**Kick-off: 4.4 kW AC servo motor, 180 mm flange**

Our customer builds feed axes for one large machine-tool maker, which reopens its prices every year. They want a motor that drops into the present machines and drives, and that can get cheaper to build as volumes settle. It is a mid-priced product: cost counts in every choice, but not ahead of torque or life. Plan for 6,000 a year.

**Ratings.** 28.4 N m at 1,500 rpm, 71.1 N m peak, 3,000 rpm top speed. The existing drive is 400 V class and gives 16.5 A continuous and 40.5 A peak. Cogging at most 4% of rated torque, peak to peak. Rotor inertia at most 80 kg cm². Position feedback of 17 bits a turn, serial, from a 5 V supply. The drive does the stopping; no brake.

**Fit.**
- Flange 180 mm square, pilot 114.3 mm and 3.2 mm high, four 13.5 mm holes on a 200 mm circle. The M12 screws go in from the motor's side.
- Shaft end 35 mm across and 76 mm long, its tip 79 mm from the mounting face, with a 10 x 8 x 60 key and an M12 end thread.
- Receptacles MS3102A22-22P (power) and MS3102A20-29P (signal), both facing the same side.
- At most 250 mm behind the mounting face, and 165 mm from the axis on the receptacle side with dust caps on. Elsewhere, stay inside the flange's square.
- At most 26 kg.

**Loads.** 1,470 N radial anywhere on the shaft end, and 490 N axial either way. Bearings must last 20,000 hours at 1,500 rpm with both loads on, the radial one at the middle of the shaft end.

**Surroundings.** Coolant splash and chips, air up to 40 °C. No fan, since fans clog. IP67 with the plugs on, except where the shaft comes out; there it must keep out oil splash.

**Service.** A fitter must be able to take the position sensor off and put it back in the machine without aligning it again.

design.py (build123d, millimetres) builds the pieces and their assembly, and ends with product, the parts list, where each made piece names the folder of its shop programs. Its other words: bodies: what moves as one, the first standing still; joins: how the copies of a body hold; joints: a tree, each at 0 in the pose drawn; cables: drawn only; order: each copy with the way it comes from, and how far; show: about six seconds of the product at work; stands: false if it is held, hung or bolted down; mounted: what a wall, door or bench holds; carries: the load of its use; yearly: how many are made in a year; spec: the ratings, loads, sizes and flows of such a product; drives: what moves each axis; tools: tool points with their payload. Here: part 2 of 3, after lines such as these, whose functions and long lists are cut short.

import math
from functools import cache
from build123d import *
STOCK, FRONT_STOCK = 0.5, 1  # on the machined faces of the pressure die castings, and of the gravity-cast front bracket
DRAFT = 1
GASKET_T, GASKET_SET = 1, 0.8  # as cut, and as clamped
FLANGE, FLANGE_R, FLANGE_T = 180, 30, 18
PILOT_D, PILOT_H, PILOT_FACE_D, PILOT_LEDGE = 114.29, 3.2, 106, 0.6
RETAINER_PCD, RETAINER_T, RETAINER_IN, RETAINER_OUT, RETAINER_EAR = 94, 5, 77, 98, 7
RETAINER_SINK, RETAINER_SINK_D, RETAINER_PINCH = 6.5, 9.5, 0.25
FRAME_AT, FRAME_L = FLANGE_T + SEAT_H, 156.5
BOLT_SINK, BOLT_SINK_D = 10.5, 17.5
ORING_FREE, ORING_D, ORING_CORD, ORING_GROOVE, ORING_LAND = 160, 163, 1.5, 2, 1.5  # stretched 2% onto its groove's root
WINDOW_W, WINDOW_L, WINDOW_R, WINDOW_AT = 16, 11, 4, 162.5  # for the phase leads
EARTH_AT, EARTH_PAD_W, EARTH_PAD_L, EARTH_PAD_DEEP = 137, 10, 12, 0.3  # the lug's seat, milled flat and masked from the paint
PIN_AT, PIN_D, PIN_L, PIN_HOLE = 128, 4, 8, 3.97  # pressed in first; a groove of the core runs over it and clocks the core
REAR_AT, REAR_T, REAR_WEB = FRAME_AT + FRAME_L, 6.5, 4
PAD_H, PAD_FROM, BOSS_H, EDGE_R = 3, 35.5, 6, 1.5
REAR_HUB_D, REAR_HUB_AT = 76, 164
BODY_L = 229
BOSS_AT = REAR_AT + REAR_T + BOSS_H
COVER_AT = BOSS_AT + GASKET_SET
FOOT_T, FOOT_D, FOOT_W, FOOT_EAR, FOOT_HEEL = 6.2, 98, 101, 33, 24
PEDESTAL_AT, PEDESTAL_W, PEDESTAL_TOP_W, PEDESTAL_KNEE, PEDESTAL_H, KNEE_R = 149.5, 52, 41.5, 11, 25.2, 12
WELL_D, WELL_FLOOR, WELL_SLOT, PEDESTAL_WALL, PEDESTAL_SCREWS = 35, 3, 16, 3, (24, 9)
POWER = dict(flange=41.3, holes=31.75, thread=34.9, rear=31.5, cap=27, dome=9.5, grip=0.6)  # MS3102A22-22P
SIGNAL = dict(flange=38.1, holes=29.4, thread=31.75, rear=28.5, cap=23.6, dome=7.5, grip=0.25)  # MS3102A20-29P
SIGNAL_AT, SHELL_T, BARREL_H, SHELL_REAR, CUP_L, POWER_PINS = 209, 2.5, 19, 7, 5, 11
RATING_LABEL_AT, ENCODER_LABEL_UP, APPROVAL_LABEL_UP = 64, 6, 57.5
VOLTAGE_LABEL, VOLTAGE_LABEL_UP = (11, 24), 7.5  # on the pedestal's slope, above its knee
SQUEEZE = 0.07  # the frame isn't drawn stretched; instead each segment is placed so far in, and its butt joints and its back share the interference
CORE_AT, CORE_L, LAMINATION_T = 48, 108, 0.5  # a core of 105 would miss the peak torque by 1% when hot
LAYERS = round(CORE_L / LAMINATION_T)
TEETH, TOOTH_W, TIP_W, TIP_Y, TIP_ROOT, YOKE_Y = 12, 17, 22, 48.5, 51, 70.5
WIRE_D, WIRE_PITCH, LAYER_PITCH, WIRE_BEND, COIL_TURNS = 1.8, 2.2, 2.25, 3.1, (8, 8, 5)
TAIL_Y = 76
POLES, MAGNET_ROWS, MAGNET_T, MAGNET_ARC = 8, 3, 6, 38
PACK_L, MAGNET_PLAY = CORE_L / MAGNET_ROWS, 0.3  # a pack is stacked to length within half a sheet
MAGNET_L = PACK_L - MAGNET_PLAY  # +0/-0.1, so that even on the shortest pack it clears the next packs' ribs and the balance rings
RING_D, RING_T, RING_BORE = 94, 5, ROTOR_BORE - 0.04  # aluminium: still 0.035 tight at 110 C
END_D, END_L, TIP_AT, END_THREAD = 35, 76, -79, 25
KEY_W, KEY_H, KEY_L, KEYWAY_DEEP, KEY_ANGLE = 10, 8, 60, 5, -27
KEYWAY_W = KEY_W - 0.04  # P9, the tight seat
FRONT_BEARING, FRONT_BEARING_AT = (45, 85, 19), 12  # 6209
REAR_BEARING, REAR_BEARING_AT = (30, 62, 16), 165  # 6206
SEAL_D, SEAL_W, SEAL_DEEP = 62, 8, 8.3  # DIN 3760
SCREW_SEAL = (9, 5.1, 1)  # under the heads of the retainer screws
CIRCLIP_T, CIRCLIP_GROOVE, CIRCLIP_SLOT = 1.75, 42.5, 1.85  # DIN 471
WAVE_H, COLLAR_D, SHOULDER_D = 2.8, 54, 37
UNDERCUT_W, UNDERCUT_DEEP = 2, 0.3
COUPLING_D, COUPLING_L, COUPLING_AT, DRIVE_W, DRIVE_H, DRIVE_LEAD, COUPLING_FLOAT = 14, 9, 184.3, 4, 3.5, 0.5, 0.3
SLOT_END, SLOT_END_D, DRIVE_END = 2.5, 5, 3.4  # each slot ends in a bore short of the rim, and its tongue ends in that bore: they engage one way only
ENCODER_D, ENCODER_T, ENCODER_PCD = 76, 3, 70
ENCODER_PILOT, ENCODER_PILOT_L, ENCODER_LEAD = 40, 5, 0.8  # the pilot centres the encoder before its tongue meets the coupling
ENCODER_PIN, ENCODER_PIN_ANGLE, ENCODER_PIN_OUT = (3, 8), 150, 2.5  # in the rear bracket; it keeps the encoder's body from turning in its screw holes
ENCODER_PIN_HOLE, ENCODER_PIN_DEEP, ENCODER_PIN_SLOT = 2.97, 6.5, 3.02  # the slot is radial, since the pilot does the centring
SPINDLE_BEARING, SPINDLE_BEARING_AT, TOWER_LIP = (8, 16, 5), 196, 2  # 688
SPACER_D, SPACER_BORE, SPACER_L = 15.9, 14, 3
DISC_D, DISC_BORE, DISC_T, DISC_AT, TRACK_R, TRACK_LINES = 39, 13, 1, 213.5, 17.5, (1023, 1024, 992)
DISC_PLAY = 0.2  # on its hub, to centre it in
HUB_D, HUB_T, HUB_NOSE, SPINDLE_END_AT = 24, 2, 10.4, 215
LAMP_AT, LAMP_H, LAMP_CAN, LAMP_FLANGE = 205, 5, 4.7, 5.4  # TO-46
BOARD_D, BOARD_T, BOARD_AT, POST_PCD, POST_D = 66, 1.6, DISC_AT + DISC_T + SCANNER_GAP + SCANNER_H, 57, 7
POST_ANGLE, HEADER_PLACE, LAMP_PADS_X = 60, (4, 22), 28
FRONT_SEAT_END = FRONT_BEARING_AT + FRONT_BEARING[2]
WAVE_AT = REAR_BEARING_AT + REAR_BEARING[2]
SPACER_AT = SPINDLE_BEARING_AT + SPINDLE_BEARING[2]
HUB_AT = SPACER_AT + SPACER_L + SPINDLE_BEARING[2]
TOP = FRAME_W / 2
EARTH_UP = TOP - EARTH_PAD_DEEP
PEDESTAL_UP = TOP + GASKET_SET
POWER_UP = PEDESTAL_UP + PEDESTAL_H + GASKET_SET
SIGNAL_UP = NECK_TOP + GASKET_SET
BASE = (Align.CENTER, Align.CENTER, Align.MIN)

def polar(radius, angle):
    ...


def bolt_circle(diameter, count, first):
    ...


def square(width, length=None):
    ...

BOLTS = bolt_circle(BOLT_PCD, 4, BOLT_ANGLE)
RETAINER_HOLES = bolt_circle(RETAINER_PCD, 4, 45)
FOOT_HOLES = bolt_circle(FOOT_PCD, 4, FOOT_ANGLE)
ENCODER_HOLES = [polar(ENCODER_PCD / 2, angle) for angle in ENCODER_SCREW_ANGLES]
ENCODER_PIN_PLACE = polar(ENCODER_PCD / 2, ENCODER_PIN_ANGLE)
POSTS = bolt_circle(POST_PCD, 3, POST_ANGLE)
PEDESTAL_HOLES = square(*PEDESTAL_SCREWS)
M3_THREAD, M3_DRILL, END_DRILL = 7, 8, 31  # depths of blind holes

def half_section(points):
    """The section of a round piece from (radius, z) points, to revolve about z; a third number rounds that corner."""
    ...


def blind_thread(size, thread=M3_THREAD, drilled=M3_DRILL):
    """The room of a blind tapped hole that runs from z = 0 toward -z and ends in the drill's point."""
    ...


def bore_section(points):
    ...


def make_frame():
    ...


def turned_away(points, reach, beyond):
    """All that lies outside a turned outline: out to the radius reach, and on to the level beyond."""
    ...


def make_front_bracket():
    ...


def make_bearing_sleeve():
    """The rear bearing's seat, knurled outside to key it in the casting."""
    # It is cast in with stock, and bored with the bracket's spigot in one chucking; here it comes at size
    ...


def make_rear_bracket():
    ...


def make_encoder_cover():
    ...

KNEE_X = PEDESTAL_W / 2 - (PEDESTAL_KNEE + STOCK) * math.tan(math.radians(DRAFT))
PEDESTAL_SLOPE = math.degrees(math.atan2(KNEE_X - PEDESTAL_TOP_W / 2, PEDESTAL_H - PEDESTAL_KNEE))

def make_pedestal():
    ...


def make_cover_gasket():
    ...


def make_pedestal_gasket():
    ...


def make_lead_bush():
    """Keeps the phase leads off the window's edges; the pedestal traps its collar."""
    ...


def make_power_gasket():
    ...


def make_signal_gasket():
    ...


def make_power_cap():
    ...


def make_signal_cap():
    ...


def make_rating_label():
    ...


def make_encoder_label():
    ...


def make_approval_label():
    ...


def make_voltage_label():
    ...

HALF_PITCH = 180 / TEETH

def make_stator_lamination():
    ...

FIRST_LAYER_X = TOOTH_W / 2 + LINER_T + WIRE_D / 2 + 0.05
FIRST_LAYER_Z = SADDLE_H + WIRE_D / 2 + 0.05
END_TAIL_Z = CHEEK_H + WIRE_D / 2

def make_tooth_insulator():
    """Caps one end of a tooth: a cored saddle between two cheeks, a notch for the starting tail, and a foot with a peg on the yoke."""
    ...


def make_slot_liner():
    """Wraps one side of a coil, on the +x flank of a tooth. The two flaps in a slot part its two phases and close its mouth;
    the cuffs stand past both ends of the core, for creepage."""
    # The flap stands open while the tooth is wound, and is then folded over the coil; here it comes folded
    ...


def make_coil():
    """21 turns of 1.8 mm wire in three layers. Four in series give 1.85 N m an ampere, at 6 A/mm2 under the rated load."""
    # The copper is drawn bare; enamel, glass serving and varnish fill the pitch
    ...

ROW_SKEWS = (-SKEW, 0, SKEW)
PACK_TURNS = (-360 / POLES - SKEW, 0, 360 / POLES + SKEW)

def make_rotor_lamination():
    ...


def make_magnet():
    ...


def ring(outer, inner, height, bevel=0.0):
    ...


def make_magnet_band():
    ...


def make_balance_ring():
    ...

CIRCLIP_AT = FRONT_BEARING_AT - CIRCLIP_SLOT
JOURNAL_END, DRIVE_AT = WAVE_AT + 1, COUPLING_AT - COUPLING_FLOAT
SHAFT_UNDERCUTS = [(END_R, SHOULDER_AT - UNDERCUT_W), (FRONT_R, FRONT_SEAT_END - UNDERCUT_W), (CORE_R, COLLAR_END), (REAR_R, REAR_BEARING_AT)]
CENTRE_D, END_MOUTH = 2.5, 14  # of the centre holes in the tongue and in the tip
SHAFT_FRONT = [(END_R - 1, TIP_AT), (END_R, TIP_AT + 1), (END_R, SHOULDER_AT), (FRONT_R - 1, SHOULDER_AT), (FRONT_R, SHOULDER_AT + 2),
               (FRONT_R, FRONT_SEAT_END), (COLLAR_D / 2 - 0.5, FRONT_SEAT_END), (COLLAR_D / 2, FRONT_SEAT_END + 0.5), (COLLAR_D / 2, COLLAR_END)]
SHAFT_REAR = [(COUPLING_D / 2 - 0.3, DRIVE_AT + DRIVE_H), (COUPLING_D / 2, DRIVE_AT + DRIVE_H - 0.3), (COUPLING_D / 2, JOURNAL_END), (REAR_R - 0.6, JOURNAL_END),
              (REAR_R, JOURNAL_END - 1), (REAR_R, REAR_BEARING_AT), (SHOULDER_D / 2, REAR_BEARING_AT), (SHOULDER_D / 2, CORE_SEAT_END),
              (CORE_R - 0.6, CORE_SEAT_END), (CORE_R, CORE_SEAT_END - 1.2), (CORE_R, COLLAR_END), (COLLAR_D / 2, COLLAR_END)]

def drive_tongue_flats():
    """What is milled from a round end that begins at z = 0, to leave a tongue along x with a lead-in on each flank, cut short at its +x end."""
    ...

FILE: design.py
def make_shaft():
    end = DRIVE_AT + DRIVE_H
    with BuildPart() as shaft:
        revolve(half_section([(0, TIP_AT), *SHAFT_FRONT, *SHAFT_REAR[-2::-1], (0, end)]), Axis.Z)
        for radius, start in SHAFT_UNDERCUTS:
            with Locations((0, 0, start)):
                add(ring(2 * radius + 1, 2 * (radius - UNDERCUT_DEEP), UNDERCUT_W), mode=Mode.SUBTRACT)
        with Locations((0, 0, CIRCLIP_AT)):
            add(ring(COLLAR_D, CIRCLIP_GROOVE, CIRCLIP_SLOT), mode=Mode.SUBTRACT)
        with Locations(Location((0, 0, TIP_AT), (180, 0, 0))):
            add(blind_thread(12, END_THREAD, END_DRILL), mode=Mode.SUBTRACT)
        with Locations((0, 0, TIP_AT)):
            Cone(END_MOUTH / 2, 0, END_MOUTH / 2 / math.tan(math.radians(30)), align=BASE, mode=Mode.SUBTRACT)
        with Locations((0, 0, end)):
            Cone(0, CENTRE_D / 2, CENTRE_D / 2 / math.tan(math.radians(30)), align=(Align.CENTER, Align.CENTER, Align.MAX), mode=Mode.SUBTRACT)
        with BuildSketch(Plane((0, END_D / 2 - KEYWAY_DEEP, TIP_AT), x_dir=(0, 0, 1), z_dir=(0, 1, 0))):
            SlotCenterToCenter(2 * KEY_L, KEYWAY_W)
        extrude(amount=KEY_H, mode=Mode.SUBTRACT)
        with Locations(Location((0, 0, end), (180, 0, 0))):
            add(drive_tongue_flats(), mode=Mode.SUBTRACT)
    return shaft.part


@cache
def retainer_plate():
    with BuildSketch() as plate:
        Circle(RETAINER_OUT / 2)
        with Locations(*RETAINER_HOLES):
            Circle(RETAINER_EAR)
        fillet(plate.vertices(), 4)
        Circle(RETAINER_IN / 2, mode=Mode.SUBTRACT)
    return plate.sketch


def make_bearing_retainer():
    with BuildPart() as retainer:
        extrude(retainer_plate(), RETAINER_T)
        with Locations(*RETAINER_HOLES):
            Hole(5 / 2)
    return retainer.part


# ---------------------------------------------------------------- encoder

COUPLING_SLOT = DRIVE_W - 0.05  # +-0.02, on tongues of +-0.01: still tight at 100 C
COUPLING_PROFILE = [(COUPLING_D / 2 - 0.3, COUPLING_L), (COUPLING_D / 2, COUPLING_L - 0.3), (COUPLING_D / 2, 0)]


def make_coupling_disc():
    """The middle of an Oldham coupling: a slot along x in front, one along y behind, both milled a little tight on their tongues, for no backlash,
    and chamfered, so that the tongues find them unseen. Each is closed at one end, where a tongue that is half a turn out strikes the disc;
    the disc can't slide out of its way, since the other tongue holds it. It goes in with a film of PFPE grease."""
    side = [(COUPLING_SLOT / 2 + DRIVE_LEAD, 0), (COUPLING_SLOT / 2, DRIVE_LEAD), (COUPLING_SLOT / 2, DRIVE_H)]
    with BuildPart() as disc:
        revolve(bore_section(COUPLING_PROFILE), Axis.Z)
        with BuildSketch(Plane.YZ.offset(SLOT_END - COUPLING_D), Plane((0, SLOT_END - COUPLING_D, COUPLING_L), x_dir=(1, 0, 0), z_dir=(0, 1, 0))):
            Polygon(*side, *[(-x, y) for x, y in reversed(side)], align=None)
        extrude(amount=COUPLING_D, both=True, mode=Mode.SUBTRACT)
        with Locations((SLOT_END, 0, 0), (0, SLOT_END, COUPLING_L - DRIVE_H)):
            Cylinder(SLOT_END_D / 2, DRIVE_H, align=BASE, mode=Mode.SUBTRACT)
    return disc.part


TOWER_H, SEAT_Z = HUB_AT + TOWER_LIP - BOSS_AT, HUB_AT - BOSS_AT
POST_H, LAMP_Z, LAMP_BOSS_H = BOARD_AT - BOSS_AT, LAMP_AT - BOSS_AT, LAMP_AT + LAMP_H - 1 - BOSS_AT
ENCODER_MOUTH, LIP_D, LAMP_D, LAMP_BOSS_D, BONDED_SEAT = 19, 14, LAMP_FLANGE + 0.05, 10.5, SPINDLE_BEARING[1] + 0.03
ENCODER_SPIGOT = [(ENCODER_PILOT / 2 - ENCODER_LEAD, -ENCODER_PILOT_L), (ENCODER_PILOT / 2 - 0.015, ENCODER_LEAD - ENCODER_PILOT_L), (ENCODER_PILOT / 2 - 0.015, 0)]
ENCODER_BORE = [(SPINDLE_BEARING[1] / 2 + 0.5, SPINDLE_BEARING_AT - BOSS_AT - 2), (BONDED_SEAT / 2, SPINDLE_BEARING_AT - BOSS_AT - 0.5),
                (BONDED_SEAT / 2, SEAT_Z), (LIP_D / 2 - 0.5, SEAT_Z)]


@cache
def encoder_body_casting():
    seat, mouth, pilot = SPINDLE_BEARING[1] / 2 - STOCK, ENCODER_MOUTH / 2, ENCODER_PILOT / 2 + STOCK
    front, step = -ENCODER_PILOT_L - STOCK, SPINDLE_BEARING_AT - BOSS_AT - 2
    with BuildPart() as casting:
        revolve(half_section([
            (pilot - 3, front), (pilot - 0.15, front), (pilot, -STOCK, 0.8), (ENCODER_D / 2, -STOCK), (ENCODER_D / 2 - 0.15, ENCODER_T), (mouth + 3, ENCODER_T, 1.5),
            (mouth + 2, TOWER_H), (LIP_D / 2 + 0.1, TOWER_H), (LIP_D / 2, SEAT_Z - STOCK), (seat - 0.1, SEAT_Z - STOCK), (seat + 0.3, step), (mouth - 0.3, step),
            (mouth, -STOCK), (pilot - 3.4, -STOCK, 0.8)]), Axis.Z)
        with Locations(*[(x, y, ENCODER_T) for x, y in POSTS]):
            Cone(POST_D / 2 + 0.3, POST_D / 2 - 0.2, POST_H + STOCK - ENCODER_T, align=BASE)
        with BuildSketch(Plane.XY.offset(ENCODER_T)):
            with PolarLocations((mouth + 1 + POST_PCD / 2) / 2, 3, POST_ANGLE):
                Rectangle(POST_PCD / 2 - mouth - 1, 3)
        extrude(amount=SEAT_Z - ENCODER_T - 1, taper=1.5 * DRAFT)
        with BuildSketch(Plane.XY.offset(ENCODER_T)):  # the lamp's boss, which grows out of the tower
            with Locations((TRACK_R, 0)):
                Circle(LAMP_BOSS_D / 2)
                Rectangle(TRACK_R - mouth - 0.5, LAMP_BOSS_D, align=(Align.MAX, Align.CENTER))
        extrude(amount=LAMP_BOSS_H - ENCODER_T, taper=1.5 * DRAFT)
        with BuildSketch(Plane.XY.offset(LAMP_BOSS_H)):  # its well, with a slot for the leads
            with Locations((TRACK_R, 0)):
                Circle(LAMP_D / 2 - 0.3)
                Rectangle(LAMP_BOSS_D, 3.6, align=(Align.MIN, Align.CENTER))
        extrude(amount=ENCODER_T + 1 - LAMP_BOSS_H, taper=1.5 * DRAFT, mode=Mode.SUBTRACT)
    return casting.part


def make_encoder_body():
    with BuildPart() as body:
        add(encoder_body_casting())
        revolve(turned_away([(0, -ENCODER_PILOT_L), *ENCODER_SPIGOT], ENCODER_D, -2 * ENCODER_PILOT_L), Axis.Z, mode=Mode.SUBTRACT)
        revolve(bore_section(ENCODER_BORE), Axis.Z, mode=Mode.SUBTRACT)
        split(bisect_by=Plane.XY.offset(POST_H), keep=Keep.BOTTOM)
        with Locations(*ENCODER_HOLES):
            Hole(3.4 / 2)
        with BuildSketch():
            with Locations(ENCODER_PIN_PLACE):
                SlotCenterToCenter(0.5, ENCODER_PIN_SLOT, rotation=ENCODER_PIN_ANGLE)
        extrude(amount=ENCODER_T, both=True, mode=Mode.SUBTRACT)
        with Locations(*[(x, y, POST_H) for x, y in POSTS]):
            add(blind_thread(3), mode=Mode.SUBTRACT)
        with Locations((TRACK_R, 0, LAMP_Z)):
            Cylinder(LAMP_D / 2, LAMP_BOSS_H - LAMP_Z, align=BASE, mode=Mode.SUBTRACT)  # its flat floor sets the beam square to the disc
    return body.part


SPINDLE_AT = COUPLING_AT + COUPLING_L - DRIVE_H + COUPLING_FLOAT
SPINDLE_L, SPINDLE_HEAD = SPINDLE_END_AT - SPINDLE_AT, SPINDLE_BEARING_AT - SPINDLE_AT
SPINDLE_R = (SPINDLE_BEARING[0] - 0.03) / 2  # bearings and hub are bonded on
SPINDLE_PROFILE = [(SPINDLE_R - 0.4, SPINDLE_L), (SPINDLE_R, SPINDLE_L - 0.7), (SPINDLE_R, SPINDLE_HEAD), (HUB_NOSE / 2, SPINDLE_HEAD), (HUB_NOSE / 2, SPINDLE_HEAD - 0.5),
                   (COUPLING_D / 2, SPINDLE_HEAD - 0.5), (COUPLING_D / 2, 0)]


def make_encoder_spindle():
    with BuildPart() as spindle:
        revolve(bore_section(SPINDLE_PROFILE), Axis.Z)
        add(drive_tongue_flats(), mode=Mode.SUBTRACT)
    return spindle.part


def make_bearing_spacer():
    """Parts the outer rings of the spindle's bearings. The inner rings stand free of each other, so that the hub can press them together."""
    return ring(SPACER_D, SPACER_BORE, SPACER_L)


HUB_L, HUB_FACE, HUB_BORE = SPINDLE_END_AT - HUB_AT, DISC_AT - HUB_AT, SPINDLE_BEARING[0]
HUB_SPIGOT_R = (DISC_BORE - DISC_PLAY) / 2
HUB_PROFILE = [(HUB_SPIGOT_R - 0.3, HUB_L), (HUB_SPIGOT_R, HUB_L - 0.3), (HUB_SPIGOT_R, HUB_FACE), (HUB_D / 2, HUB_FACE), (HUB_D / 2, HUB_FACE - HUB_T),
               (HUB_NOSE / 2, HUB_FACE - HUB_T), (HUB_NOSE / 2, 0)]


def make_disc_hub():
    """Of ferritic stainless steel, which grows with heat nearly as little as the glass disc that is bonded to it."""
    with BuildPart() as hub:
        revolve(bore_section(HUB_PROFILE), Axis.Z)
        Hole(HUB_BORE / 2)
    return hub.part


def make_code_disc():
    return ring(DISC_D, DISC_BORE, DISC_T)


BOARD_NOTCH = 3.5  # the encoder's own screws pass here


def make_encoder_board():
    with BuildPart() as board:
        with BuildSketch():
            Circle(BOARD_D / 2)
            with Locations(*ENCODER_HOLES):
                Circle(BOARD_NOTCH, mode=Mode.SUBTRACT)
            with Locations(*POSTS):
                Circle(3.2 / 2, mode=Mode.SUBTRACT)
        extrude(amount=BOARD_T)
    return board.part


# ---------------------------------------------------------------- bought parts

def screw(size, length, head_d, head_h):
    with BuildPart() as blank:
        Cylinder(head_d / 2, head_h, align=BASE)
        Cylinder(size / 2, length, align=(Align.CENTER, Align.CENTER, Align.MAX))
        chamfer(blank.edges().sort_by(Axis.Z)[0], min(0.12 * size, 0.6))
    return blank.part


def cap_screw(size, length):
    """ISO 4762"""
    head_d, key = {3: (5.5, 2.5), 4: (7, 3), 5: (8.5, 4), 10: (16, 8)}[size]
    with BuildPart() as bolt:
        add(screw(size, length, head_d, size))
        chamfer(bolt.edges().sort_by(Axis.Z)[-1], 0.09 * size)
        with BuildSketch(Plane.XY.offset(size)):
            RegularPolygon(key / 2, 6, major_radius=False)
        extrude(amount=-0.55 * size, mode=Mode.SUBTRACT)
    return bolt.part


def pan_screw(length):
    """ISO 7045 M3"""
    with BuildPart() as bolt:
        add(screw(3, length, 5.6, 2.4))
        fillet(bolt.edges().sort_by(Axis.Z)[-1], 1.3)
        with BuildSketch(Plane.XY.offset(2.4)):
            Rectangle(3, 0.7)
            Rectangle(0.7, 3)
        extrude(amount=-1.3, mode=Mode.SUBTRACT)
    return bolt.part


def spring_washer(outer, inner, thickness):
    """DIN 127 B, pressed flat"""
    with BuildPart() as washer:
        add(ring(outer, inner, thickness))
        with Locations(Location((outer / 2, 0, thickness / 2), (30, 0, 0))):
            Box(outer / 2 + 1, 0.25, 4 * thickness, mode=Mode.SUBTRACT)
    return washer.part


def toothed_washer(outer, inner, thickness):
    """DIN 6798 A, pressed flat"""
    with BuildPart() as washer:
        add(ring(outer, inner, thickness))
        with PolarLocations(outer / 2, 11):
            Box((outer - inner) / 2, 0.4, thickness, align=BASE, mode=Mode.SUBTRACT)
    return washer.part


def ball_track(size, play=0.0):
    bore, outside, width = size
    with BuildPart() as track:
        Torus((bore + outside) / 4, min(0.3 * (outside - bore), 0.62 * width) / 2 + play)
    return track.part.moved(Pos(0, 0, width / 2))


def inner_ring(size):
    bore, outside, width = size
    with BuildPart() as race:
        add(ring(bore + 0.32 * (outside - bore), bore, width, 0.04 * width))
        add(ball_track(size, 0.03), mode=Mode.SUBTRACT)
    return race.part


def outer_ring(size):
    # Balls, cage and seals are drawn as one with it
    bore, outside, width = size
    with BuildPart() as race:
        add(ring(outside, outside - 0.3 * (outside - bore), width, 0.04 * width))
        with Locations((0, 0, 0.05 * width)):
            add(ring(outside - 0.28 * (outside - bore), bore + 0.32 * (outside - bore) + 0.1, 0.9 * width))
        add(ball_track(size))
    return race.part


def make_shaft_seal():
    r, h, w = FRONT_BEARING[0] / 2, (SEAL_D - FRONT_BEARING[0]) / 2, SEAL_W
    case = [(0.93, 0), (1, 0.1), (1, 0.9), (0.93, 1), (0.76, 1), (0.72, 0.95), (0.72, 0.28)]
    lip = [(0.3, 0.28), (0.25, 0.42), (0.3, 0.56), (0.3, 0.76), (0.36, 0.8), (0.36, 0.88), (0.3, 0.95), (0.23, 0.95), (0, 0.72), (0.205, 0.28), (0.22, 0)]
    with BuildPart() as seal:
        with BuildSketch(Plane.XZ):
            with BuildLine():
                Polyline(*[(r + a * h, b * w) for a, b in case], *[(r + a * w, b * w) for a, b in lip], close=True)
            make_face()
            with Locations((r + 0.34 * w, 0.66 * w)):
                Circle(0.07 * w)  # garter spring
        revolve(axis=Axis.Z)
    return seal.part


def make_o_ring():
    """As it lies stretched in its groove."""
    with BuildPart() as o_ring:
        Torus((ORING_D + ORING_CORD) / 2, ORING_CORD / 2)
    return o_ring.part


def make_circlip():
    inner, lug, back, gap, wide = CIRCLIP_GROOVE / 2, 6.7, 4.7, 5.6, 5
    across = (gap + wide) / 2
    with BuildPart() as clip:
        with BuildSketch():
            with Locations((0, 0.2 * back)):
                Circle(inner + 0.8 * back)
            with Locations((-across, -0.6 * inner), (across, -0.6 * inner)):
                Rectangle(wide, inner + lug, align=(Align.CENTER, Align.MAX))
            Circle(inner + lug, mode=Mode.INTERSECT)
            Circle(inner, mode=Mode.SUBTRACT)
            Rectangle(gap, inner + 2 * lug, align=(Align.CENTER, Align.MAX), mode=Mode.SUBTRACT)
            with Locations(*[(side * across, -inner - lug / 2) for side in (1, -1)]):
                Circle(2.5 / 2, mode=Mode.SUBTRACT)
        extrude(amount=CIRCLIP_T)
    return clip.part


def make_wave_washer():
    """Three waves at their working height; 5.5 high when free."""
    sheet, inner, outer = 0.7, 52.3, 61.6
    wave = (WAVE_H - sheet) / 2
    rim = lambda d: Edge.make_spline([(*polar(d / 2, a), wave + wave * math.cos(math.radians(3 * a))) for a in range(0, 360, 10)], periodic=True)
    with BuildPart() as washer:
        extrude(Face.make_surface_from_curves(rim(inner), rim(outer)), amount=sheet, dir=(0, 0, 1))
    return washer.part


def make_key():
    with BuildPart() as key:
        Box(KEY_W, KEY_H, KEY_L, align=(Align.CENTER, Align.MIN, Align.MIN))
        chamfer(key.edges().filter_by(Axis.Z), 0.5)
    return key.part


def receptacle_shell(size):
    """Flange on z = 0, threaded barrel above it, with the key that clocks the plug."""
    with BuildPart() as shell:
        with BuildSketch():
            RectangleRounded(size["flange"], size["flange"], 3.5)
            with Locations(*square(size["holes"])):
                Circle(3.2 / 2, mode=Mode.SUBTRACT)
        extrude(amount=SHELL_T)
        Cylinder(size["thread"] / 2, SHELL_T + BARREL_H, align=BASE)
        chamfer(shell.edges().sort_by(Axis.Z)[-1], 1.4)
        Cylinder(size["rear"] / 2, SHELL_REAR, align=(Align.CENTER, Align.CENTER, Align.MAX))
        Hole(size["rear"] / 2 - 1.5)
        Cylinder(size["rear"] / 2 - 0.7, SHELL_T, align=BASE, mode=Mode.SUBTRACT)  # groove for the insert's collar
        with Locations((0, size["rear"] / 2 - 1.5, 2 * SHELL_T + 1)):
            Box(2.2, 2, BARREL_H - SHELL_T - 3, align=BASE)
    return shell.part


POWER_CONTACTS = dict(places=square(POWER_PINS), pin=3.6, cup=5)
POWER_PINOUT = dict(zip("ADCB", POWER_CONTACTS["places"]))  # insert 22-22, seen on its pins: clockwise from the key come A, B, C and the earth D
SIGNAL_CONTACTS = dict(places=bolt_circle(19, 11, 90) + bolt_circle(9.5, 5, 90) + [(0, 0)], pin=1.6, cup=2.6)


def receptacle_insert(size, contacts):
    with BuildPart() as insert:
        with Locations((0, 0, -SHELL_REAR)):
            Cylinder(size["rear"] / 2 - 1.5, SHELL_REAR + 2 * SHELL_T, align=BASE)
        Cylinder(size["rear"] / 2 - 0.7, SHELL_T, align=BASE)
        with Locations(*contacts["places"]):
            Hole(contacts["pin"] / 2)
            Cylinder(contacts["cup"] / 2, SHELL_T, align=BASE, mode=Mode.SUBTRACT)
    return insert.part


def receptacle_contact(contacts):
    """A pin with its collar and solder cup."""
    with BuildPart() as contact:
        with Locations((0, 0, -SHELL_REAR)):
            Cylinder(contacts["pin"] / 2, SHELL_REAR + BARREL_H - 2, align=BASE)
            Cylinder(contacts["cup"] / 2, CUP_L, align=(Align.CENTER, Align.CENTER, Align.MAX))
        Cylinder(contacts["cup"] / 2, SHELL_T, align=BASE)
        fillet(contact.edges().sort_by(Axis.Z)[-1], 0.4 * contacts["pin"])
    return contact.part


def dowel(size, length):
    """ISO 2338"""
    with BuildPart() as pin:
        Cylinder(size / 2, length, align=BASE)
        chamfer(pin.edges().filter_by(GeomType.CIRCLE), 0.4)
    return pin.part


LUG_T, LUG_L, LUG_TUBE = 1.6, 14, 4.2


def make_earth_lug():
    with BuildPart() as lug:
        with BuildSketch():
            Circle(4)
            Rectangle(LUG_L / 2 + 1, LUG_TUBE, align=(Align.MIN, Align.CENTER))
            Circle(4.3 / 2, mode=Mode.SUBTRACT)
        extrude(amount=LUG_T)
        with BuildSketch(Plane.YZ.offset(LUG_L / 2)):
            with Locations((0, LUG_TUBE / 2 + 0.05)):
                Circle(LUG_TUBE / 2 - 0.05)
        extrude(amount=LUG_L / 2)
    return lug.part


def make_lamp():
    """A point-source LED in a TO-46 can, whose lens makes its beam parallel."""
    with BuildPart() as lamp:
        Cylinder(LAMP_CAN / 2 - 0.3, LAMP_H, align=BASE)
        fillet(lamp.edges().sort_by(Axis.Z)[-1], 1.4)
        Cylinder(LAMP_CAN / 2, LAMP_H - 1.4, align=BASE)
        Cylinder(LAMP_FLANGE / 2, 0.4, align=BASE)
        Box(3, 0.5, 4, align=(Align.CENTER, Align.CENTER, Align.MAX))
    return lamp.part


HEADER, PLUG = (13.9, 7.6, 5.5), (11.8, 6.9, 4.5)  # five ways, 2 mm apart, side entry; drawn at the size of a JST PH, which itself stops at 85 C


def plug_body(play=0.0):
    with BuildPart() as body:
        with Locations((0, HEADER[1] - PLUG[1] + 2, 0.6)):
            Box(PLUG[0] + play, PLUG[1], PLUG[2], align=(Align.CENTER, Align.MIN, Align.MIN))
            Box(4 + play, PLUG[1], HEADER[2] - 0.6, align=(Align.CENTER, Align.MIN, Align.MIN))  # its key
    return body.part


def make_encoder_header():
    with BuildPart() as header:
        Box(*HEADER, align=(Align.CENTER, Align.MIN, Align.MIN))
        add(plug_body(0.04), mode=Mode.SUBTRACT)
    return header.part


def make_encoder_plug():
    return plug_body()


# ---------------------------------------------------------------- assembly

MOTOR = Location((0, 0, FLANGE / 2), (90, 0, 0))  # it lies on its flange's edge, the shaft toward +y
FLIP = Rot(0, 180, 0)


def at(depth, place=(0, 0), turn=0):
    return MOTOR * Rot(0, 0, turn) * Pos(*place, depth)


def segment_at(depth, turn):
    return at(depth, (0, -SQUEEZE), turn)


def rotor_at(depth, turn=0):
    return at(depth, turn=KEY_ANGLE + turn)


def upright(depth, up, place=(0, 0)):
    """On top of the motor, z up; its y points forward."""
    return at(depth, (0, up)) * Rot(-90, 0, 0) * Pos(*place, 0)


TOOTH_ANGLES = [k * 360 / TEETH for k in range(TEETH)]
CORE_MID = CORE_AT + CORE_L / 2
RECEPTACLES = [(POWER, PEDESTAL_AT, POWER_UP), (SIGNAL, SIGNAL_AT, SIGNAL_UP)]
RECEPTACLE_SCREWS = [upright(depth, up + SHELL_T, place) for size, depth, up in RECEPTACLES for place in square(size["holes"])]
PEDESTAL_SEATS = [upright(PEDESTAL_AT, PEDESTAL_UP + WELL_FLOOR, place) for place in PEDESTAL_HOLES]
PEDESTAL_FLANK = upright(PEDESTAL_AT, PEDESTAL_UP + PEDESTAL_KNEE, (-KNEE_X, 0)) * Rot(0, PEDESTAL_SLOPE - 90, 0)
SPINDLE_SEATS = (SPINDLE_BEARING_AT, SPACER_AT + SPACER_L)
WASHER_M3, WASHER_M4, TOOTHED_M4 = (6.2, 3.1, 0.8), (7.6, 4.1, 0.9), (8, 4.3, 0.5)
ORING_OFF = ORING_LAND + ORING_GROOVE / 2

if __name__ == "__main__":
    stator_lamination, rotor_lamination, insulator, liner, coil = make_stator_lamination(), make_rotor_lamination(), make_tooth_insulator(), make_slot_liner(), make_coil()
    magnet, balance_ring, o_ring, screw_seal = make_magnet(), make_balance_ring(), make_o_ring(), ring(*SCREW_SEAL)
    frame_bolt, retainer_screw, pedestal_screw, cover_screw, encoder_screw = cap_screw(10, 30), cap_screw(5, 35), cap_screw(4, 10), cap_screw(3, 12), cap_screw(3, 8)
    receptacle_screw, receptacle_washer, board_screw, pedestal_washer = pan_screw(10), spring_washer(*WASHER_M3), pan_screw(6), toothed_washer(*TOOTHED_M4)
    spindle_inner, spindle_outer = inner_ring(SPINDLE_BEARING), outer_ring(SPINDLE_BEARING)
    power_contact, signal_contact = receptacle_contact(POWER_CONTACTS), receptacle_contact(SIGNAL_CONTACTS)
    assembly = Compound(children=[
        at(FRAME_AT) * make_frame(),  # Frame-1
        at(0) * make_front_bracket(),  # Front bracket-1
        at(REAR_AT) * make_rear_bracket(),  # Rear bracket-1
        at(REAR_HUB_AT) * make_bearing_sleeve(),  # Bearing sleeve-1
        *[at(depth) * o_ring for depth in (FRAME_AT + ORING_OFF, REAR_AT - ORING_OFF)],  # Bracket O-ring
        *[at(BOLT_SINK, place) * FLIP * frame_bolt for place in BOLTS],  # Frame bolt
        *[at(REAR_AT + REAR_T + PAD_H, place) * frame_bolt for place in BOLTS],  # Frame bolt
        *[segment_at(CORE_AT + k * LAMINATION_T, a) * stator_lamination for a in TOOTH_ANGLES for k in range(LAYERS)],  # Stator lamination
        *[segment_at(CORE_MID, a) * end * Pos(0, 0, CORE_L / 2) * insulator for a in TOOTH_ANGLES for end in (Pos(), FLIP)],  # Tooth insulator
        *[segment_at(CORE_MID, a) * side * liner for a in TOOTH_ANGLES for side in (Pos(), FLIP)],  # Slot liner
        *[segment_at(CORE_MID, a) * coil for a in TOOTH_ANGLES],  # Coil
        upright(PIN_AT, TOP - PIN_L) * dowel(PIN_D, PIN_L),  # Core pin-1
        upright(WINDOW_AT, TOP) * make_lead_bush(),  # Lead bush-1
        rotor_at(0) * make_shaft(),  # Shaft-1
        rotor_at(TIP_AT) * Pos(0, END_D / 2 - KEYWAY_DEEP) * make_key(),  # Key-1
        *[rotor_at(CORE_AT + k * LAMINATION_T, PACK_TURNS[k * MAGNET_ROWS // LAYERS]) * rotor_lamination for k in range(LAYERS)],  # Rotor lamination
        *[rotor_at(CORE_AT + row * PACK_L + MAGNET_PLAY / 2, skew + pole * 360 / POLES) * magnet for row, skew in enumerate(ROW_SKEWS) for pole in range(POLES)],  # Magnet
        rotor_at(CORE_AT) * make_magnet_band(),  # Magnet band-1
        *[rotor_at(depth) * balance_ring for depth in (CORE_AT - RING_T, CORE_AT + CORE_L)],  # Balance ring
        rotor_at(FRONT_BEARING_AT) * inner_ring(FRONT_BEARING),  # Front bearing inner ring-1
        at(FRONT_BEARING_AT) * outer_ring(FRONT_BEARING),  # Front bearing outer ring-1
        rotor_at(FRONT_BEARING_AT - CIRCLIP_T) * make_circlip(),  # Circlip-1
        at(FRONT_SEAT_END) * make_bearing_retainer(),  # Bearing retainer-1
        *[at(RETAINER_SINK - PILOT_H, place) * FLIP * screw_seal for place in RETAINER_HOLES],  # Screw seal
        *[at(RETAINER_SINK - PILOT_H - SCREW_SEAL[2], place) * FLIP * retainer_screw for place in RETAINER_HOLES],  # Retainer screw
        at(SEAL_DEEP - SEAL_W) * make_shaft_seal(),  # Shaft seal-1
        rotor_at(REAR_BEARING_AT) * inner_ring(REAR_BEARING),  # Rear bearing inner ring-1
        at(REAR_BEARING_AT) * outer_ring(REAR_BEARING),  # Rear bearing outer ring-1
        at(WAVE_AT) * make_wave_washer(),  # Wave washer-1
        upright(EARTH_AT, EARTH_UP) * Rot(0, 0, -90) * make_earth_lug(),  # Earth lug-1

        upright(EARTH_AT, EARTH_UP + LUG_T) * spring_washer(*WASHER_M4),  # Earth washer-1
        upright(EARTH_AT, EARTH_UP + LUG_T + WASHER_M4[2]) * cap_screw(4, 8),  # Earth screw-1
        upright(PEDESTAL_AT, (TOP + PEDESTAL_UP - GASKET_T) / 2) * make_pedestal_gasket(),  # Pedestal gasket-1
        upright(PEDESTAL_AT, PEDESTAL_UP) * make_pedestal(),  # Pedestal-1
        *[place * pedestal_washer for place in PEDESTAL_SEATS],  # Pedestal washer
        *[place * Pos(0, 0, TOOTHED_M4[2]) * pedestal_screw for place in PEDESTAL_SEATS],  # Pedestal screw
        upright(PEDESTAL_AT, POWER_UP - (GASKET_SET + GASKET_T) / 2) * make_power_gasket(),  # Power gasket-1
        upright(PEDESTAL_AT, POWER_UP) * receptacle_shell(POWER),  # Power receptacle-1
        upright(PEDESTAL_AT, POWER_UP) * receptacle_insert(POWER, POWER_CONTACTS),  # Power insert-1
        *[upright(PEDESTAL_AT, POWER_UP, place) * power_contact for place in POWER_CONTACTS["places"]],  # Power contact
        rotor_at(COUPLING_AT) * make_coupling_disc(),  # Coupling disc-1
        at(BOSS_AT) * make_encoder_body(),  # Encoder body-1
        at(BOSS_AT + ENCODER_PIN_OUT - ENCODER_PIN[1], ENCODER_PIN_PLACE) * dowel(*ENCODER_PIN),  # Encoder pin-1
        *[at(BOSS_AT + ENCODER_T, place) * encoder_screw for place in ENCODER_HOLES],  # Encoder screw
        *[rotor_at(depth) * spindle_inner for depth in SPINDLE_SEATS],  # Spindle bearing inner ring
        *[at(depth) * spindle_outer for depth in SPINDLE_SEATS],  # Spindle bearing outer ring
        at(SPACER_AT) * make_bearing_spacer(),  # Bearing spacer-1
        rotor_at(SPINDLE_AT, 90) * make_encoder_spindle(),  # Encoder spindle-1
        rotor_at(HUB_AT) * make_disc_hub(),  # Disc hub-1
        rotor_at(DISC_AT) * make_code_disc(),  # Code disc-1
        at(LAMP_AT, (TRACK_R, 0)) * Rot(0, 0, 90) * make_lamp(),  # Encoder lamp-1
        at(BOARD_AT) * make_encoder_board(),  # Encoder board-1
        *[at(BOARD_AT + BOARD_T, place) * board_screw for place in POSTS],  # Board screw
        at(BOARD_AT + BOARD_T, HEADER_PLACE) * Rot(0, 0, 90) * make_encoder_header(),  # Encoder header-1
        at(BOARD_AT + BOARD_T, HEADER_PLACE) * Rot(0, 0, 90) * make_encoder_plug(),  # Encoder plug-1
        at((BOSS_AT + COVER_AT - GASKET_T) / 2) * make_cover_gasket(),  # Cover gasket-1
        at(COVER_AT) * make_encoder_cover(),  # Encoder cover-1
        *[at(COVER_AT + FOOT_T, place) * cover_screw for place in FOOT_HOLES],  # Cover screw
        upright(SIGNAL_AT, SIGNAL_UP - (GASKET_SET + GASKET_T) / 2) * make_signal_gasket(),  # Signal gasket-1
        upright(SIGNAL_AT, SIGNAL_UP) * receptacle_shell(SIGNAL),  # Signal receptacle-1
        upright(SIGNAL_AT, SIGNAL_UP) * receptacle_insert(SIGNAL, SIGNAL_CONTACTS),  # Signal insert-1
        *[upright(SIGNAL_AT, SIGNAL_UP, place) * signal_contact for place in SIGNAL_CONTACTS["places"]],  # Signal contact
        *[place * receptacle_washer for place in RECEPTACLE_SCREWS],  # Receptacle washer
        *[place * Pos(0, 0, WASHER_M3[2]) * receptacle_screw for place in RECEPTACLE_SCREWS],  # Receptacle screw
        upright(PEDESTAL_AT, POWER_UP + SHELL_T) * make_power_cap(),  # Power cap-1
        upright(SIGNAL_AT, SIGNAL_UP + SHELL_T) * make_signal_cap(),  # Signal cap-1
        upright(RATING_LABEL_AT, TOP) * make_rating_label(),  # Rating label-1
        at(BODY_L, (0, ENCODER_LABEL_UP)) * make_encoder_label(),  # Encoder label-1
        at(BODY_L, (0, APPROVAL_LABEL_UP)) * make_approval_label(),  # Approval label-1
        PEDESTAL_FLANK * Pos(VOLTAGE_LABEL_UP, 0) * make_voltage_label(),  # Voltage label-1
    ])


# ---------------------------------------------------------------- wiring

def point(x, y, depth):
    return [x, -depth, FLANGE / 2 + y]


def way(x, y, z):
    return [x, -z, y]


def cable(d, finish, *stations):
    return {"d": d, "finish": finish, "through": [["stator", place, direction] for place, direction in stations]}


def round_the_core(radius, angle, depth, inward=0.0, back=0.0):
    """A station behind the yoke, heading anticlockwise as seen from the rear; angle counts from the top."""
    (x, y), (u, v) = polar(1, 90 + angle), polar(1, 180 + angle)
    return point(radius * x, radius * y, depth), way(u - inward * x, v - inward * y, back)


def in_well(x, up, back):
    """A place in or under the pedestal's well, from the middle of its seat on the frame."""
    return point(x, TOP + up, PEDESTAL_AT + back)


LEAD_D, LEAD_BEND = 3.4, 10.3  # 2.5 mm2 fine-stranded silicone wire, bent no tighter than three diameters
JUMPER_D, JUMPER_R, HARNESS_D, LOOP_R, LOOP_AT = 2.6, 80.3, 3.5, 22, 223.5
CORE_END = CORE_AT + CORE_L
LAST_LAYER_X = FIRST_LAYER_X + (len(COIL_TURNS) - 1) * LAYER_PITCH
START_AT, END_AT = CORE_END + FIRST_LAYER_Z, CORE_END + END_TAIL_Z  # of a coil's two tails
END_TAIL_R, END_TAIL_ANGLE = math.hypot(LAST_LAYER_X, TAIL_Y), math.degrees(math.atan2(LAST_LAYER_X, TAIL_Y))
PHASE_COLOURS = ["red plastic", "white plastic", "blue plastic"]
UP = (0, 1, 0)


def jumper(tooth):
    """From the end of one coil to the start of the next of its phase, over the four tails between."""
    start, end = TOOTH_ANGLES[tooth] + END_TAIL_ANGLE, TOOTH_ANGLES[tooth + 3]
    between = [round_the_core(JUMPER_R, start + f * (end - start), CORE_END + z, back=slope) for f, z, slope in ((0.2, 9, -0.07), (0.5, 6, -0.09), (0.8, 3.2, 0))]
    return cable(JUMPER_D, PHASE_COLOURS[tooth % 3], round_the_core(END_TAIL_R, start, END_AT, -0.3), *between, round_the_core(TAIL_Y, end, START_AT, 0.3))


def star_link(tooth):
    start = TOOTH_ANGLES[tooth] + END_TAIL_ANGLE
    return cable(JUMPER_D, "black plastic", round_the_core(END_TAIL_R, start, END_AT, back=0.3), round_the_core(END_TAIL_R - 2, start + HALF_PITCH, END_AT + 2.5),
                 round_the_core(END_TAIL_R, start + 2 * HALF_PITCH, END_AT, back=-0.3))


def lead(colour, *corners):
    """A lead that runs straight from corner to corner and rounds each; its bends have a station every 10 degrees."""
    corners = [Vector(corner) for corner in corners]
    stations = [(corners[0], corners[1] - corners[0])]
    for before, corner, after in zip(corners, corners[1:], corners[2:]):
        come, go = (corner - before).normalized(), (after - corner).normalized()
        setback, steps = LEAD_BEND * math.tan(math.radians(come.get_angle(go)) / 2), math.ceil(come.get_angle(go) / 10)
        bend = Edge.make_tangent_arc(corner - come * setback, come, corner + go * setback)
        stations += [(bend @ (k / steps), bend % (k / steps)) for k in range(steps + 1)]
    stations.append((corners[-1], corners[-1] - corners[-2]))
    return cable(LEAD_D, colour, *[(list(place), list(heading.normalized())) for place, heading in stations])


def cup(letter, straight):
    """The mouth of a solder cup, and its lead's first corner, straight below."""
    x, y = POWER_PINOUT[letter]
    return [in_well(x, POWER_UP - SHELL_REAR - CUP_L - TOP - down, -y) for down in (0, straight)]


def start_tail(tooth):
    return round_the_core(TAIL_Y, TOOTH_ANGLES[tooth], START_AT)[0]


# U, V and W run from the cups of pins A, B and C, side by side through the lead bush, to the first coil of each phase
PHASE_LEADS = [lead(colour, *corners) for colour, corners in zip(PHASE_COLOURS, (
    [*cup("A", 9.8), in_well(6, 3.5, 17), start_tail(0)],
    [*cup("B", 4.8), in_well(1, 2, 13), in_well(-4, -17, 18), in_well(-29, -24, 20), start_tail(1)],
    [*cup("C", 2.8), in_well(-4, -7, 15), in_well(-17, -19, 23), in_well(-45, -32, 24), start_tail(2)]))]
# The earth lead loops round the cups into the open side of pin D's, so that it is the last to pull off
LUG_MOUTH = Vector(point(0, EARTH_UP + LUG_TUBE / 2, EARTH_AT + LUG_L))
EARTH_LEAD = lead("green plastic", LUG_MOUTH, LUG_MOUTH + Vector(way(0, 0, 3)), in_well(-1, 7.5, 14), in_well(-12.5, 17.5, 11.5), in_well(-16, 18, -5.5),
                  Vector(cup("D", 0)[0]) + Vector(way(-0.5, 1.7, -POWER_CONTACTS["cup"] / 2)))
# The harness makes one turn behind the board, so that the cover can be lifted to unplug it
HARNESS = cable(HARNESS_D, "grey plastic", (point(HEADER_PLACE[0] - HEADER[1] - 2, HEADER_PLACE[1], BOARD_AT + BOARD_T + HEADER[2] / 2), way(-1, 0, 0)),
                *[round_the_core(LOOP_R, angle, LOOP_AT) for angle in range(80, 291, 70)], (point(9, 32, LOOP_AT - 1.5), way(-0.5, 0.8, -0.4)),
                (point(0, SIGNAL_UP - SHELL_REAR - CUP_L, SIGNAL_AT), way(*UP)))
LAMP_LEADS = [cable(0.8, colour, (point(TRACK_R, side * 1.1, LAMP_AT - 4), way(1, 0, -0.6)), (point(LAMP_PADS_X - 4, side * 0.6, LAMP_AT - 5), way(1, 0, 0.1)),
                    (point(LAMP_PADS_X, side * 1.27, LAMP_AT), way(0, 0, 1)), (point(LAMP_PADS_X, side * 1.27, BOARD_AT), way(0, 0, 1)))
              for side, colour in ((1, "red plastic"), (-1, "black plastic"))]


# ---------------------------------------------------------------- product

def copies(name, count, first=1):
    return [f"{name}-{k}" for k in range(first, first + count)]


def put(names, direction=None, travel=None, **more):
    names = [names] if isinstance(names, str) else names
    return {"put": names, **({"from": direction, "travel": travel} if direction else {}), **more}


def made(name, material, finish, **more):
    return {name: {"folder": name.lower().replace(" ", "_"), "material": material, "finish": finish, **more}}


def bought(name, what, material=None, finish=None, grams=None, **more):
    words = {"bought": what, "material": material, "finish": finish, "grams": grams, **more}
    return {name: {word: value for word, value in words.items() if value}}


FRONT, REAR, ABOVE = [0, 1, 0], [0, -1, 0], [0, 0, 1]
PAINT, BLACK_STEEL = "#16171b paint", "blackened steel"
POWER_NAME = "MS3102A22-22P receptacle, 4 pins, 46 A 500 V"
SIGNAL_NAME = "MS3102A20-29P receptacle, 17 pins, 13 A"
PLUG_NAME = "wire-to-board header and plug, 2 mm pitch, 5 ways, side entry, 2 A, 105 C"
STACKS = [copies("Stator lamination", LAYERS, 1 + tooth * LAYERS) for tooth in range(TEETH)]
ROTOR_STACK, MAGNETS = copies("Rotor lamination", LAYERS), copies("Magnet", POLES * MAGNET_ROWS)
SPINDLE_BEARINGS = [[f"Spindle bearing inner ring-{k}", f"Spindle bearing outer ring-{k}"] for k in (1, 2)]
ROTOR = ["Shaft-1", "Key-1", *ROTOR_STACK, *MAGNETS, "Magnet band-1", *copies("Balance ring", 2), "Front bearing inner ring-1", "Rear bearing inner ring-1", "Circlip-1",
         "Coupling disc-1", "Encoder spindle-1", "Disc hub-1", "Code disc-1", *copies("Spindle bearing inner ring", 2)]


def stacked(laminations):
    return [put(laminations[0]), *[put(name, REAR, 1) for name in laminations[1:]]]


def tooth_steps(tooth):
    """A segment is stacked, lined, capped and wound by itself."""
    across = way(*polar(1, TOOTH_ANGLES[tooth]), 0)
    return [*stacked(STACKS[tooth]),
            put(f"Slot liner-{2 * tooth + 1}", across, 30), put(f"Slot liner-{2 * tooth + 2}", [-v for v in across], 30),
            put(f"Tooth insulator-{2 * tooth + 1}", REAR, 10), put(f"Tooth insulator-{2 * tooth + 2}", FRONT, 10), put(f"Coil-{tooth + 1}", in_place="wound")]


def outward(angle):
    return way(*polar(1, angle), 0)


def half_ring(name, first):
    """Six wound segments, each laid square onto the tongue of the one before."""
    return {"group": name, "steps": [put(f"@tooth {first + 1}"),
                                     *[put(f"@tooth {tooth + 1}", outward(180 - HALF_PITCH + TOOTH_ANGLES[tooth]), 10) for tooth in range(first + 1, first + TEETH // 2)]]}


product = {
    "name": "AC servo motor 4.4 kW, 180 mm flange",
    "yearly": 6000,
    "pieces": {
        **made("Frame", "aluminium 6063-T6", PAINT),
        **made("Front bracket", "aluminium A356", PAINT),
        **made("Rear bracket", "aluminium A380", PAINT),
        **made("Bearing sleeve", "structural steel S355", "bright steel"),
        **made("Encoder cover", "aluminium A380", PAINT),
        **made("Pedestal", "aluminium A380", PAINT),
        **made("Stator lamination", "electrical steel M400-50A", "steel"),
        **made("Tooth insulator", "PBT-GF30 V0", "#e6dcc0 plastic"),
        **made("Lead bush", "PBT-GF30 V0", "#e6dcc0 plastic"),
        **made("Slot liner", "PET", "#f0ead8 plastic"),
        **made("Coil", "copper", "copper", flexible=True),
        **made("Shaft", "steel C45", "bright steel"),
        **made("Rotor lamination", "electrical steel M400-50A", "steel"),
        **made("Balance ring", "aluminium 6061-T6", "aluminium"),
        **made("Bearing retainer", "structural steel S355", "zinc steel"),
        **made("Coupling disc", "PPSU", "#c8b898 plastic"),
        **made("Encoder body", "aluminium A380", "aluminium"),
        **made("Encoder spindle", "stainless steel 303", "stainless steel"),
        **made("Bearing spacer", "stainless steel 303", "stainless steel"),
        **made("Disc hub", "stainless steel 430", "stainless steel"),
        **made("Encoder board", "FR4", "green"),
        **made("Cover gasket", "rubber NBR", "black rubber"),
        **made("Pedestal gasket", "rubber NBR", "black rubber"),
        **made("Power gasket", "rubber NBR", "black rubber"),
        **made("Signal gasket", "rubber NBR", "black rubber"),
        **made("Power cap", "TPE", "black plastic"),
        **made("Signal cap", "TPE", "black plastic"),
        **made("Rating label", "PET", "white plastic"),
        **made("Encoder label", "PET", "white plastic"),
        **made("Approval label", "PET", "white plastic"),
        **made("Voltage label", "PET", "#48a8f0 plastic"),
        **bought("Magnet", f"arc magnet NdFeB N45SH, R47.5 x 6 x {MAGNET_L:g}, 38 degrees", "neodymium", "nickel", 47.4),
        **bought("Magnet band", "glass-fibre banding tape, resin-bonded, class F", "glass fibre", "#d8d0a0 plastic", 15.4),
        **bought("Front bearing inner ring", "ball bearing 6209-2RS C3, 45 x 85 x 19", "steel", "bright steel", 130),
        **bought("Front bearing outer ring", "ball bearing 6209-2RS C3, 45 x 85 x 19", "steel", "bright steel", 280),
        **bought("Rear bearing inner ring", "ball bearing 6206-2RS, 30 x 62 x 16", "steel", "bright steel", 60),
        **bought("Rear bearing outer ring", "ball bearing 6206-2RS, 30 x 62 x 16", "steel", "bright steel", 140),
        **bought("Spindle bearing inner ring", "BEARING 688"),
        **bought("Spindle bearing outer ring", "BEARING 688"),
        **bought("Shaft seal", "rotary shaft seal 45 x 62 x 8, type A, fkm", "rubber", "#5a3c36 rubber", 25),
        **bought("Circlip", "shaft circlip DIN 471 45 x 1.75, groove 42.5 x 1.85", "spring steel", "blackened spring steel", 7.2, flexible=True),
        **bought("Wave washer", "wave spring washer for bearing 6206, 61.6 x 52.3 x 0.7, 120 N", "spring steel", "bright steel", 4.6),
        **bought("Bracket O-ring", f"ORING {ORING_FREE}x{ORING_CORD}"),
        **bought("Key", "parallel key DIN6885 B 10 x 8 x 60, steel C45", "steel C45", "bright steel", 37),
        **bought("Core pin", f"ISO2338 {PIN_D}x{PIN_L}"),
        **bought("Encoder pin", "ISO2338 {}x{}".format(*ENCODER_PIN)),
        **bought("Screw seal", "bonded seal M5, 5.7 x 9 x 1, nitrile", "zinc steel", "zinc steel", 0.3),
        **bought("Frame bolt", "ISO4762 M10x30", finish=BLACK_STEEL),
        **bought("Retainer screw", "ISO4762 M5x35", finish=BLACK_STEEL),
        **bought("Pedestal screw", "ISO4762 M4x10"),
        **bought("Earth screw", "ISO4762 M4x8"),
        **bought("Cover screw", "ISO4762 M3x12", finish=BLACK_STEEL),
        **bought("Encoder screw", "ISO4762 M3x8"),
        **bought("Board screw", "ISO7045 M3x6"),
        **bought("Receptacle screw", "ISO7045 M3x10", finish="nickel"),
        **bought("Receptacle washer", "spring lock washer M3, DIN 127 B, 3.1 x 6.2 x 0.8", "zinc steel", "zinc steel", 0.11),
        **bought("Earth washer", "spring lock washer M4, DIN 127 B, 4.1 x 7.6 x 0.9", "zinc steel", "zinc steel", 0.2),
        **bought("Pedestal washer", "serrated lock washer M4, DIN 6798 A, 4.3 x 8 x 0.5", "spring steel", "zinc steel", 0.15),
        **bought("Earth lug", "bare ring terminal 2.5 mm2, M4", "copper, tinned", "tin", 1.2),
        **bought("Power receptacle", POWER_NAME, "aluminium", PAINT, 22),
        **bought("Power insert", POWER_NAME, "phenolic", "black plastic", 10),
        **bought("Power contact", POWER_NAME, "brass", "silver", 3),
        **bought("Signal receptacle", SIGNAL_NAME, "aluminium", PAINT, 18),
        **bought("Signal insert", SIGNAL_NAME, "phenolic", "black plastic", 8),
        **bought("Signal contact", SIGNAL_NAME, "brass", "silver", 0.6),
        **bought("Code disc", "glass code disc 39 x 13 x 1 for the iC-PN3924, nonius tracks of {}, {} and {} lines".format(*TRACK_LINES), "glass", "clear", 2.7),
        **bought("Encoder lamp", "infrared encoder LED iC-TL85, 850 nm, TO-46 with collimating lens, 50 mA, 125 C", "steel", "nickel", 0.3),
        **bought("Encoder header", PLUG_NAME, "PA66", "white plastic", 0.4),
        **bought("Encoder plug", PLUG_NAME, "PA66", "white plastic", 0.3),
    },
    "bodies": {"stator": ["Frame-1"], "rotor": ROTOR},
    "joins": [
        *[[a, b, "glue"] for stack in (*STACKS, ROTOR_STACK) for a, b in zip(stack, stack[1:])],  # bonding varnish
        *[[stack[0], "Frame-1", "glue"] for stack in STACKS], ["Core pin-1", "Frame-1", "press"], ["Encoder pin-1", "Rear bracket-1", "press"],
        ["Rear bracket-1", "Bearing sleeve-1", "overmould"], ["Front bearing outer ring-1", "Front bracket-1", "press"],
        *[[f"Slot liner-{2 * t + k}", f"Coil-{t + 1}", "glue"] for t in range(TEETH) for k in (1, 2)],  # impregnating varnish
        *[[f"Tooth insulator-{2 * t + k}", STACKS[t][k - 2], "glue"] for t in range(TEETH) for k in (1, 2)],
        *[[name, "Shaft-1", "press"] for name in (*ROTOR_STACK, *copies("Balance ring", 2), "Front bearing inner ring-1", "Rear bearing inner ring-1", "Key-1")],
        *[[name, ROTOR_STACK[(2 * (k // POLES) + 1) * LAYERS // (2 * MAGNET_ROWS)], "glue"] for k, name in enumerate(MAGNETS)],
        *[[name, "Magnet band-1", "glue"] for name in MAGNETS],
        ["Shaft seal-1", "Front bracket-1", "press"], ["Circlip-1", "Shaft-1", "snap"],
        # The encoder's bearings and hub are bonded with retaining compound. It sets with the spindle's head on an anvil and 10 N on the hub,
        # which press the inner rings toward each other while the spacer holds the outer ones apart: a back-to-back preload.
        *[[inner, "Encoder spindle-1", "glue"] for inner, outer in SPINDLE_BEARINGS], *[[outer, "Encoder body-1", "glue"] for inner, outer in SPINDLE_BEARINGS],
        ["Disc hub-1", "Encoder spindle-1", "glue"], ["Code disc-1", "Disc hub-1", "glue"], ["Encoder lamp-1", "Encoder body-1", "glue"],
        ["Encoder header-1", "Encoder board-1", "solder"],
        ["Power cap-1", "Power receptacle-1", "press"], ["Signal cap-1", "Signal receptacle-1", "press"],
        ["Rating label-1", "Frame-1", "glue"], ["Encoder label-1", "Encoder cover-1", "glue"], ["Approval label-1", "Encoder cover-1", "glue"],
        ["Voltage label-1", "Pedestal-1", "glue"],
    ],
    "joints": [{"name": "shaft", "type": "hinge", "on": "stator", "moves": "rotor", "at": point(0, 0, 0), "axis": FRONT}],
    "drives": [{"joint": "shaft", "by": ["Coil-1", "Magnet-1"], "rated": 28.4, "peak": 71.1, "speed": 18000, "brake": False}],
    "tools": [{"on": "Shaft-1", "at": point(0, 0, TIP_AT + END_L / 2), "payload_kg": 150}],  # a motor has no payload: this is its rated radial load of 1470 N
    # Power: three phases of the 400 V class from the servo drive in its cabinet, 16.5 A rated and 40.5 A peak, on pins A, B, C of the
    #   power receptacle; 2.5 mm2 leads reach the first coil of each phase, jumpers put every third coil in series, two links close the star.
    #   Each joint of the winding is crimped, sleeved and laced to the coil ends; those of jumpers and links are varnished with them.
    # Earth: pin D to a lug with its own screw, on a bare pad of the frame. Serrated washers under its screws bond the pedestal to the frame,
    #   and four screws with lock washers, in bare threads, bond the receptacle's shell to the pedestal.
    # Encoder: 5 V, 0.15 A from the drive, with an RS-485 pair and frame ground, from the signal receptacle by the harness to the board's header.
    #   The board makes 3.3 V. Its scanning chip feeds the lamp through two leads and holds its light steady, at about 8 mA and 20 at most.
    # The motor has no brake, fan, fuse or stop button: the breaker, the overload model and the stop circuit are the drive's.
    "cables": [*PHASE_LEADS, *[jumper(tooth) for tooth in range(TEETH - 3)], *[star_link(tooth) for tooth in (TEETH - 3, TEETH - 2)], EARTH_LEAD,
               HARNESS, *LAMP_LEADS],  # the harness's five wires are one cable to the middle cup
    # Screws without a lock washer go in with thread locker.
    "order": [
        put("Frame-1"),
        *[{"group": f"tooth {tooth + 1}", "steps": tooth_steps(tooth)} for tooth in range(TEETH)],
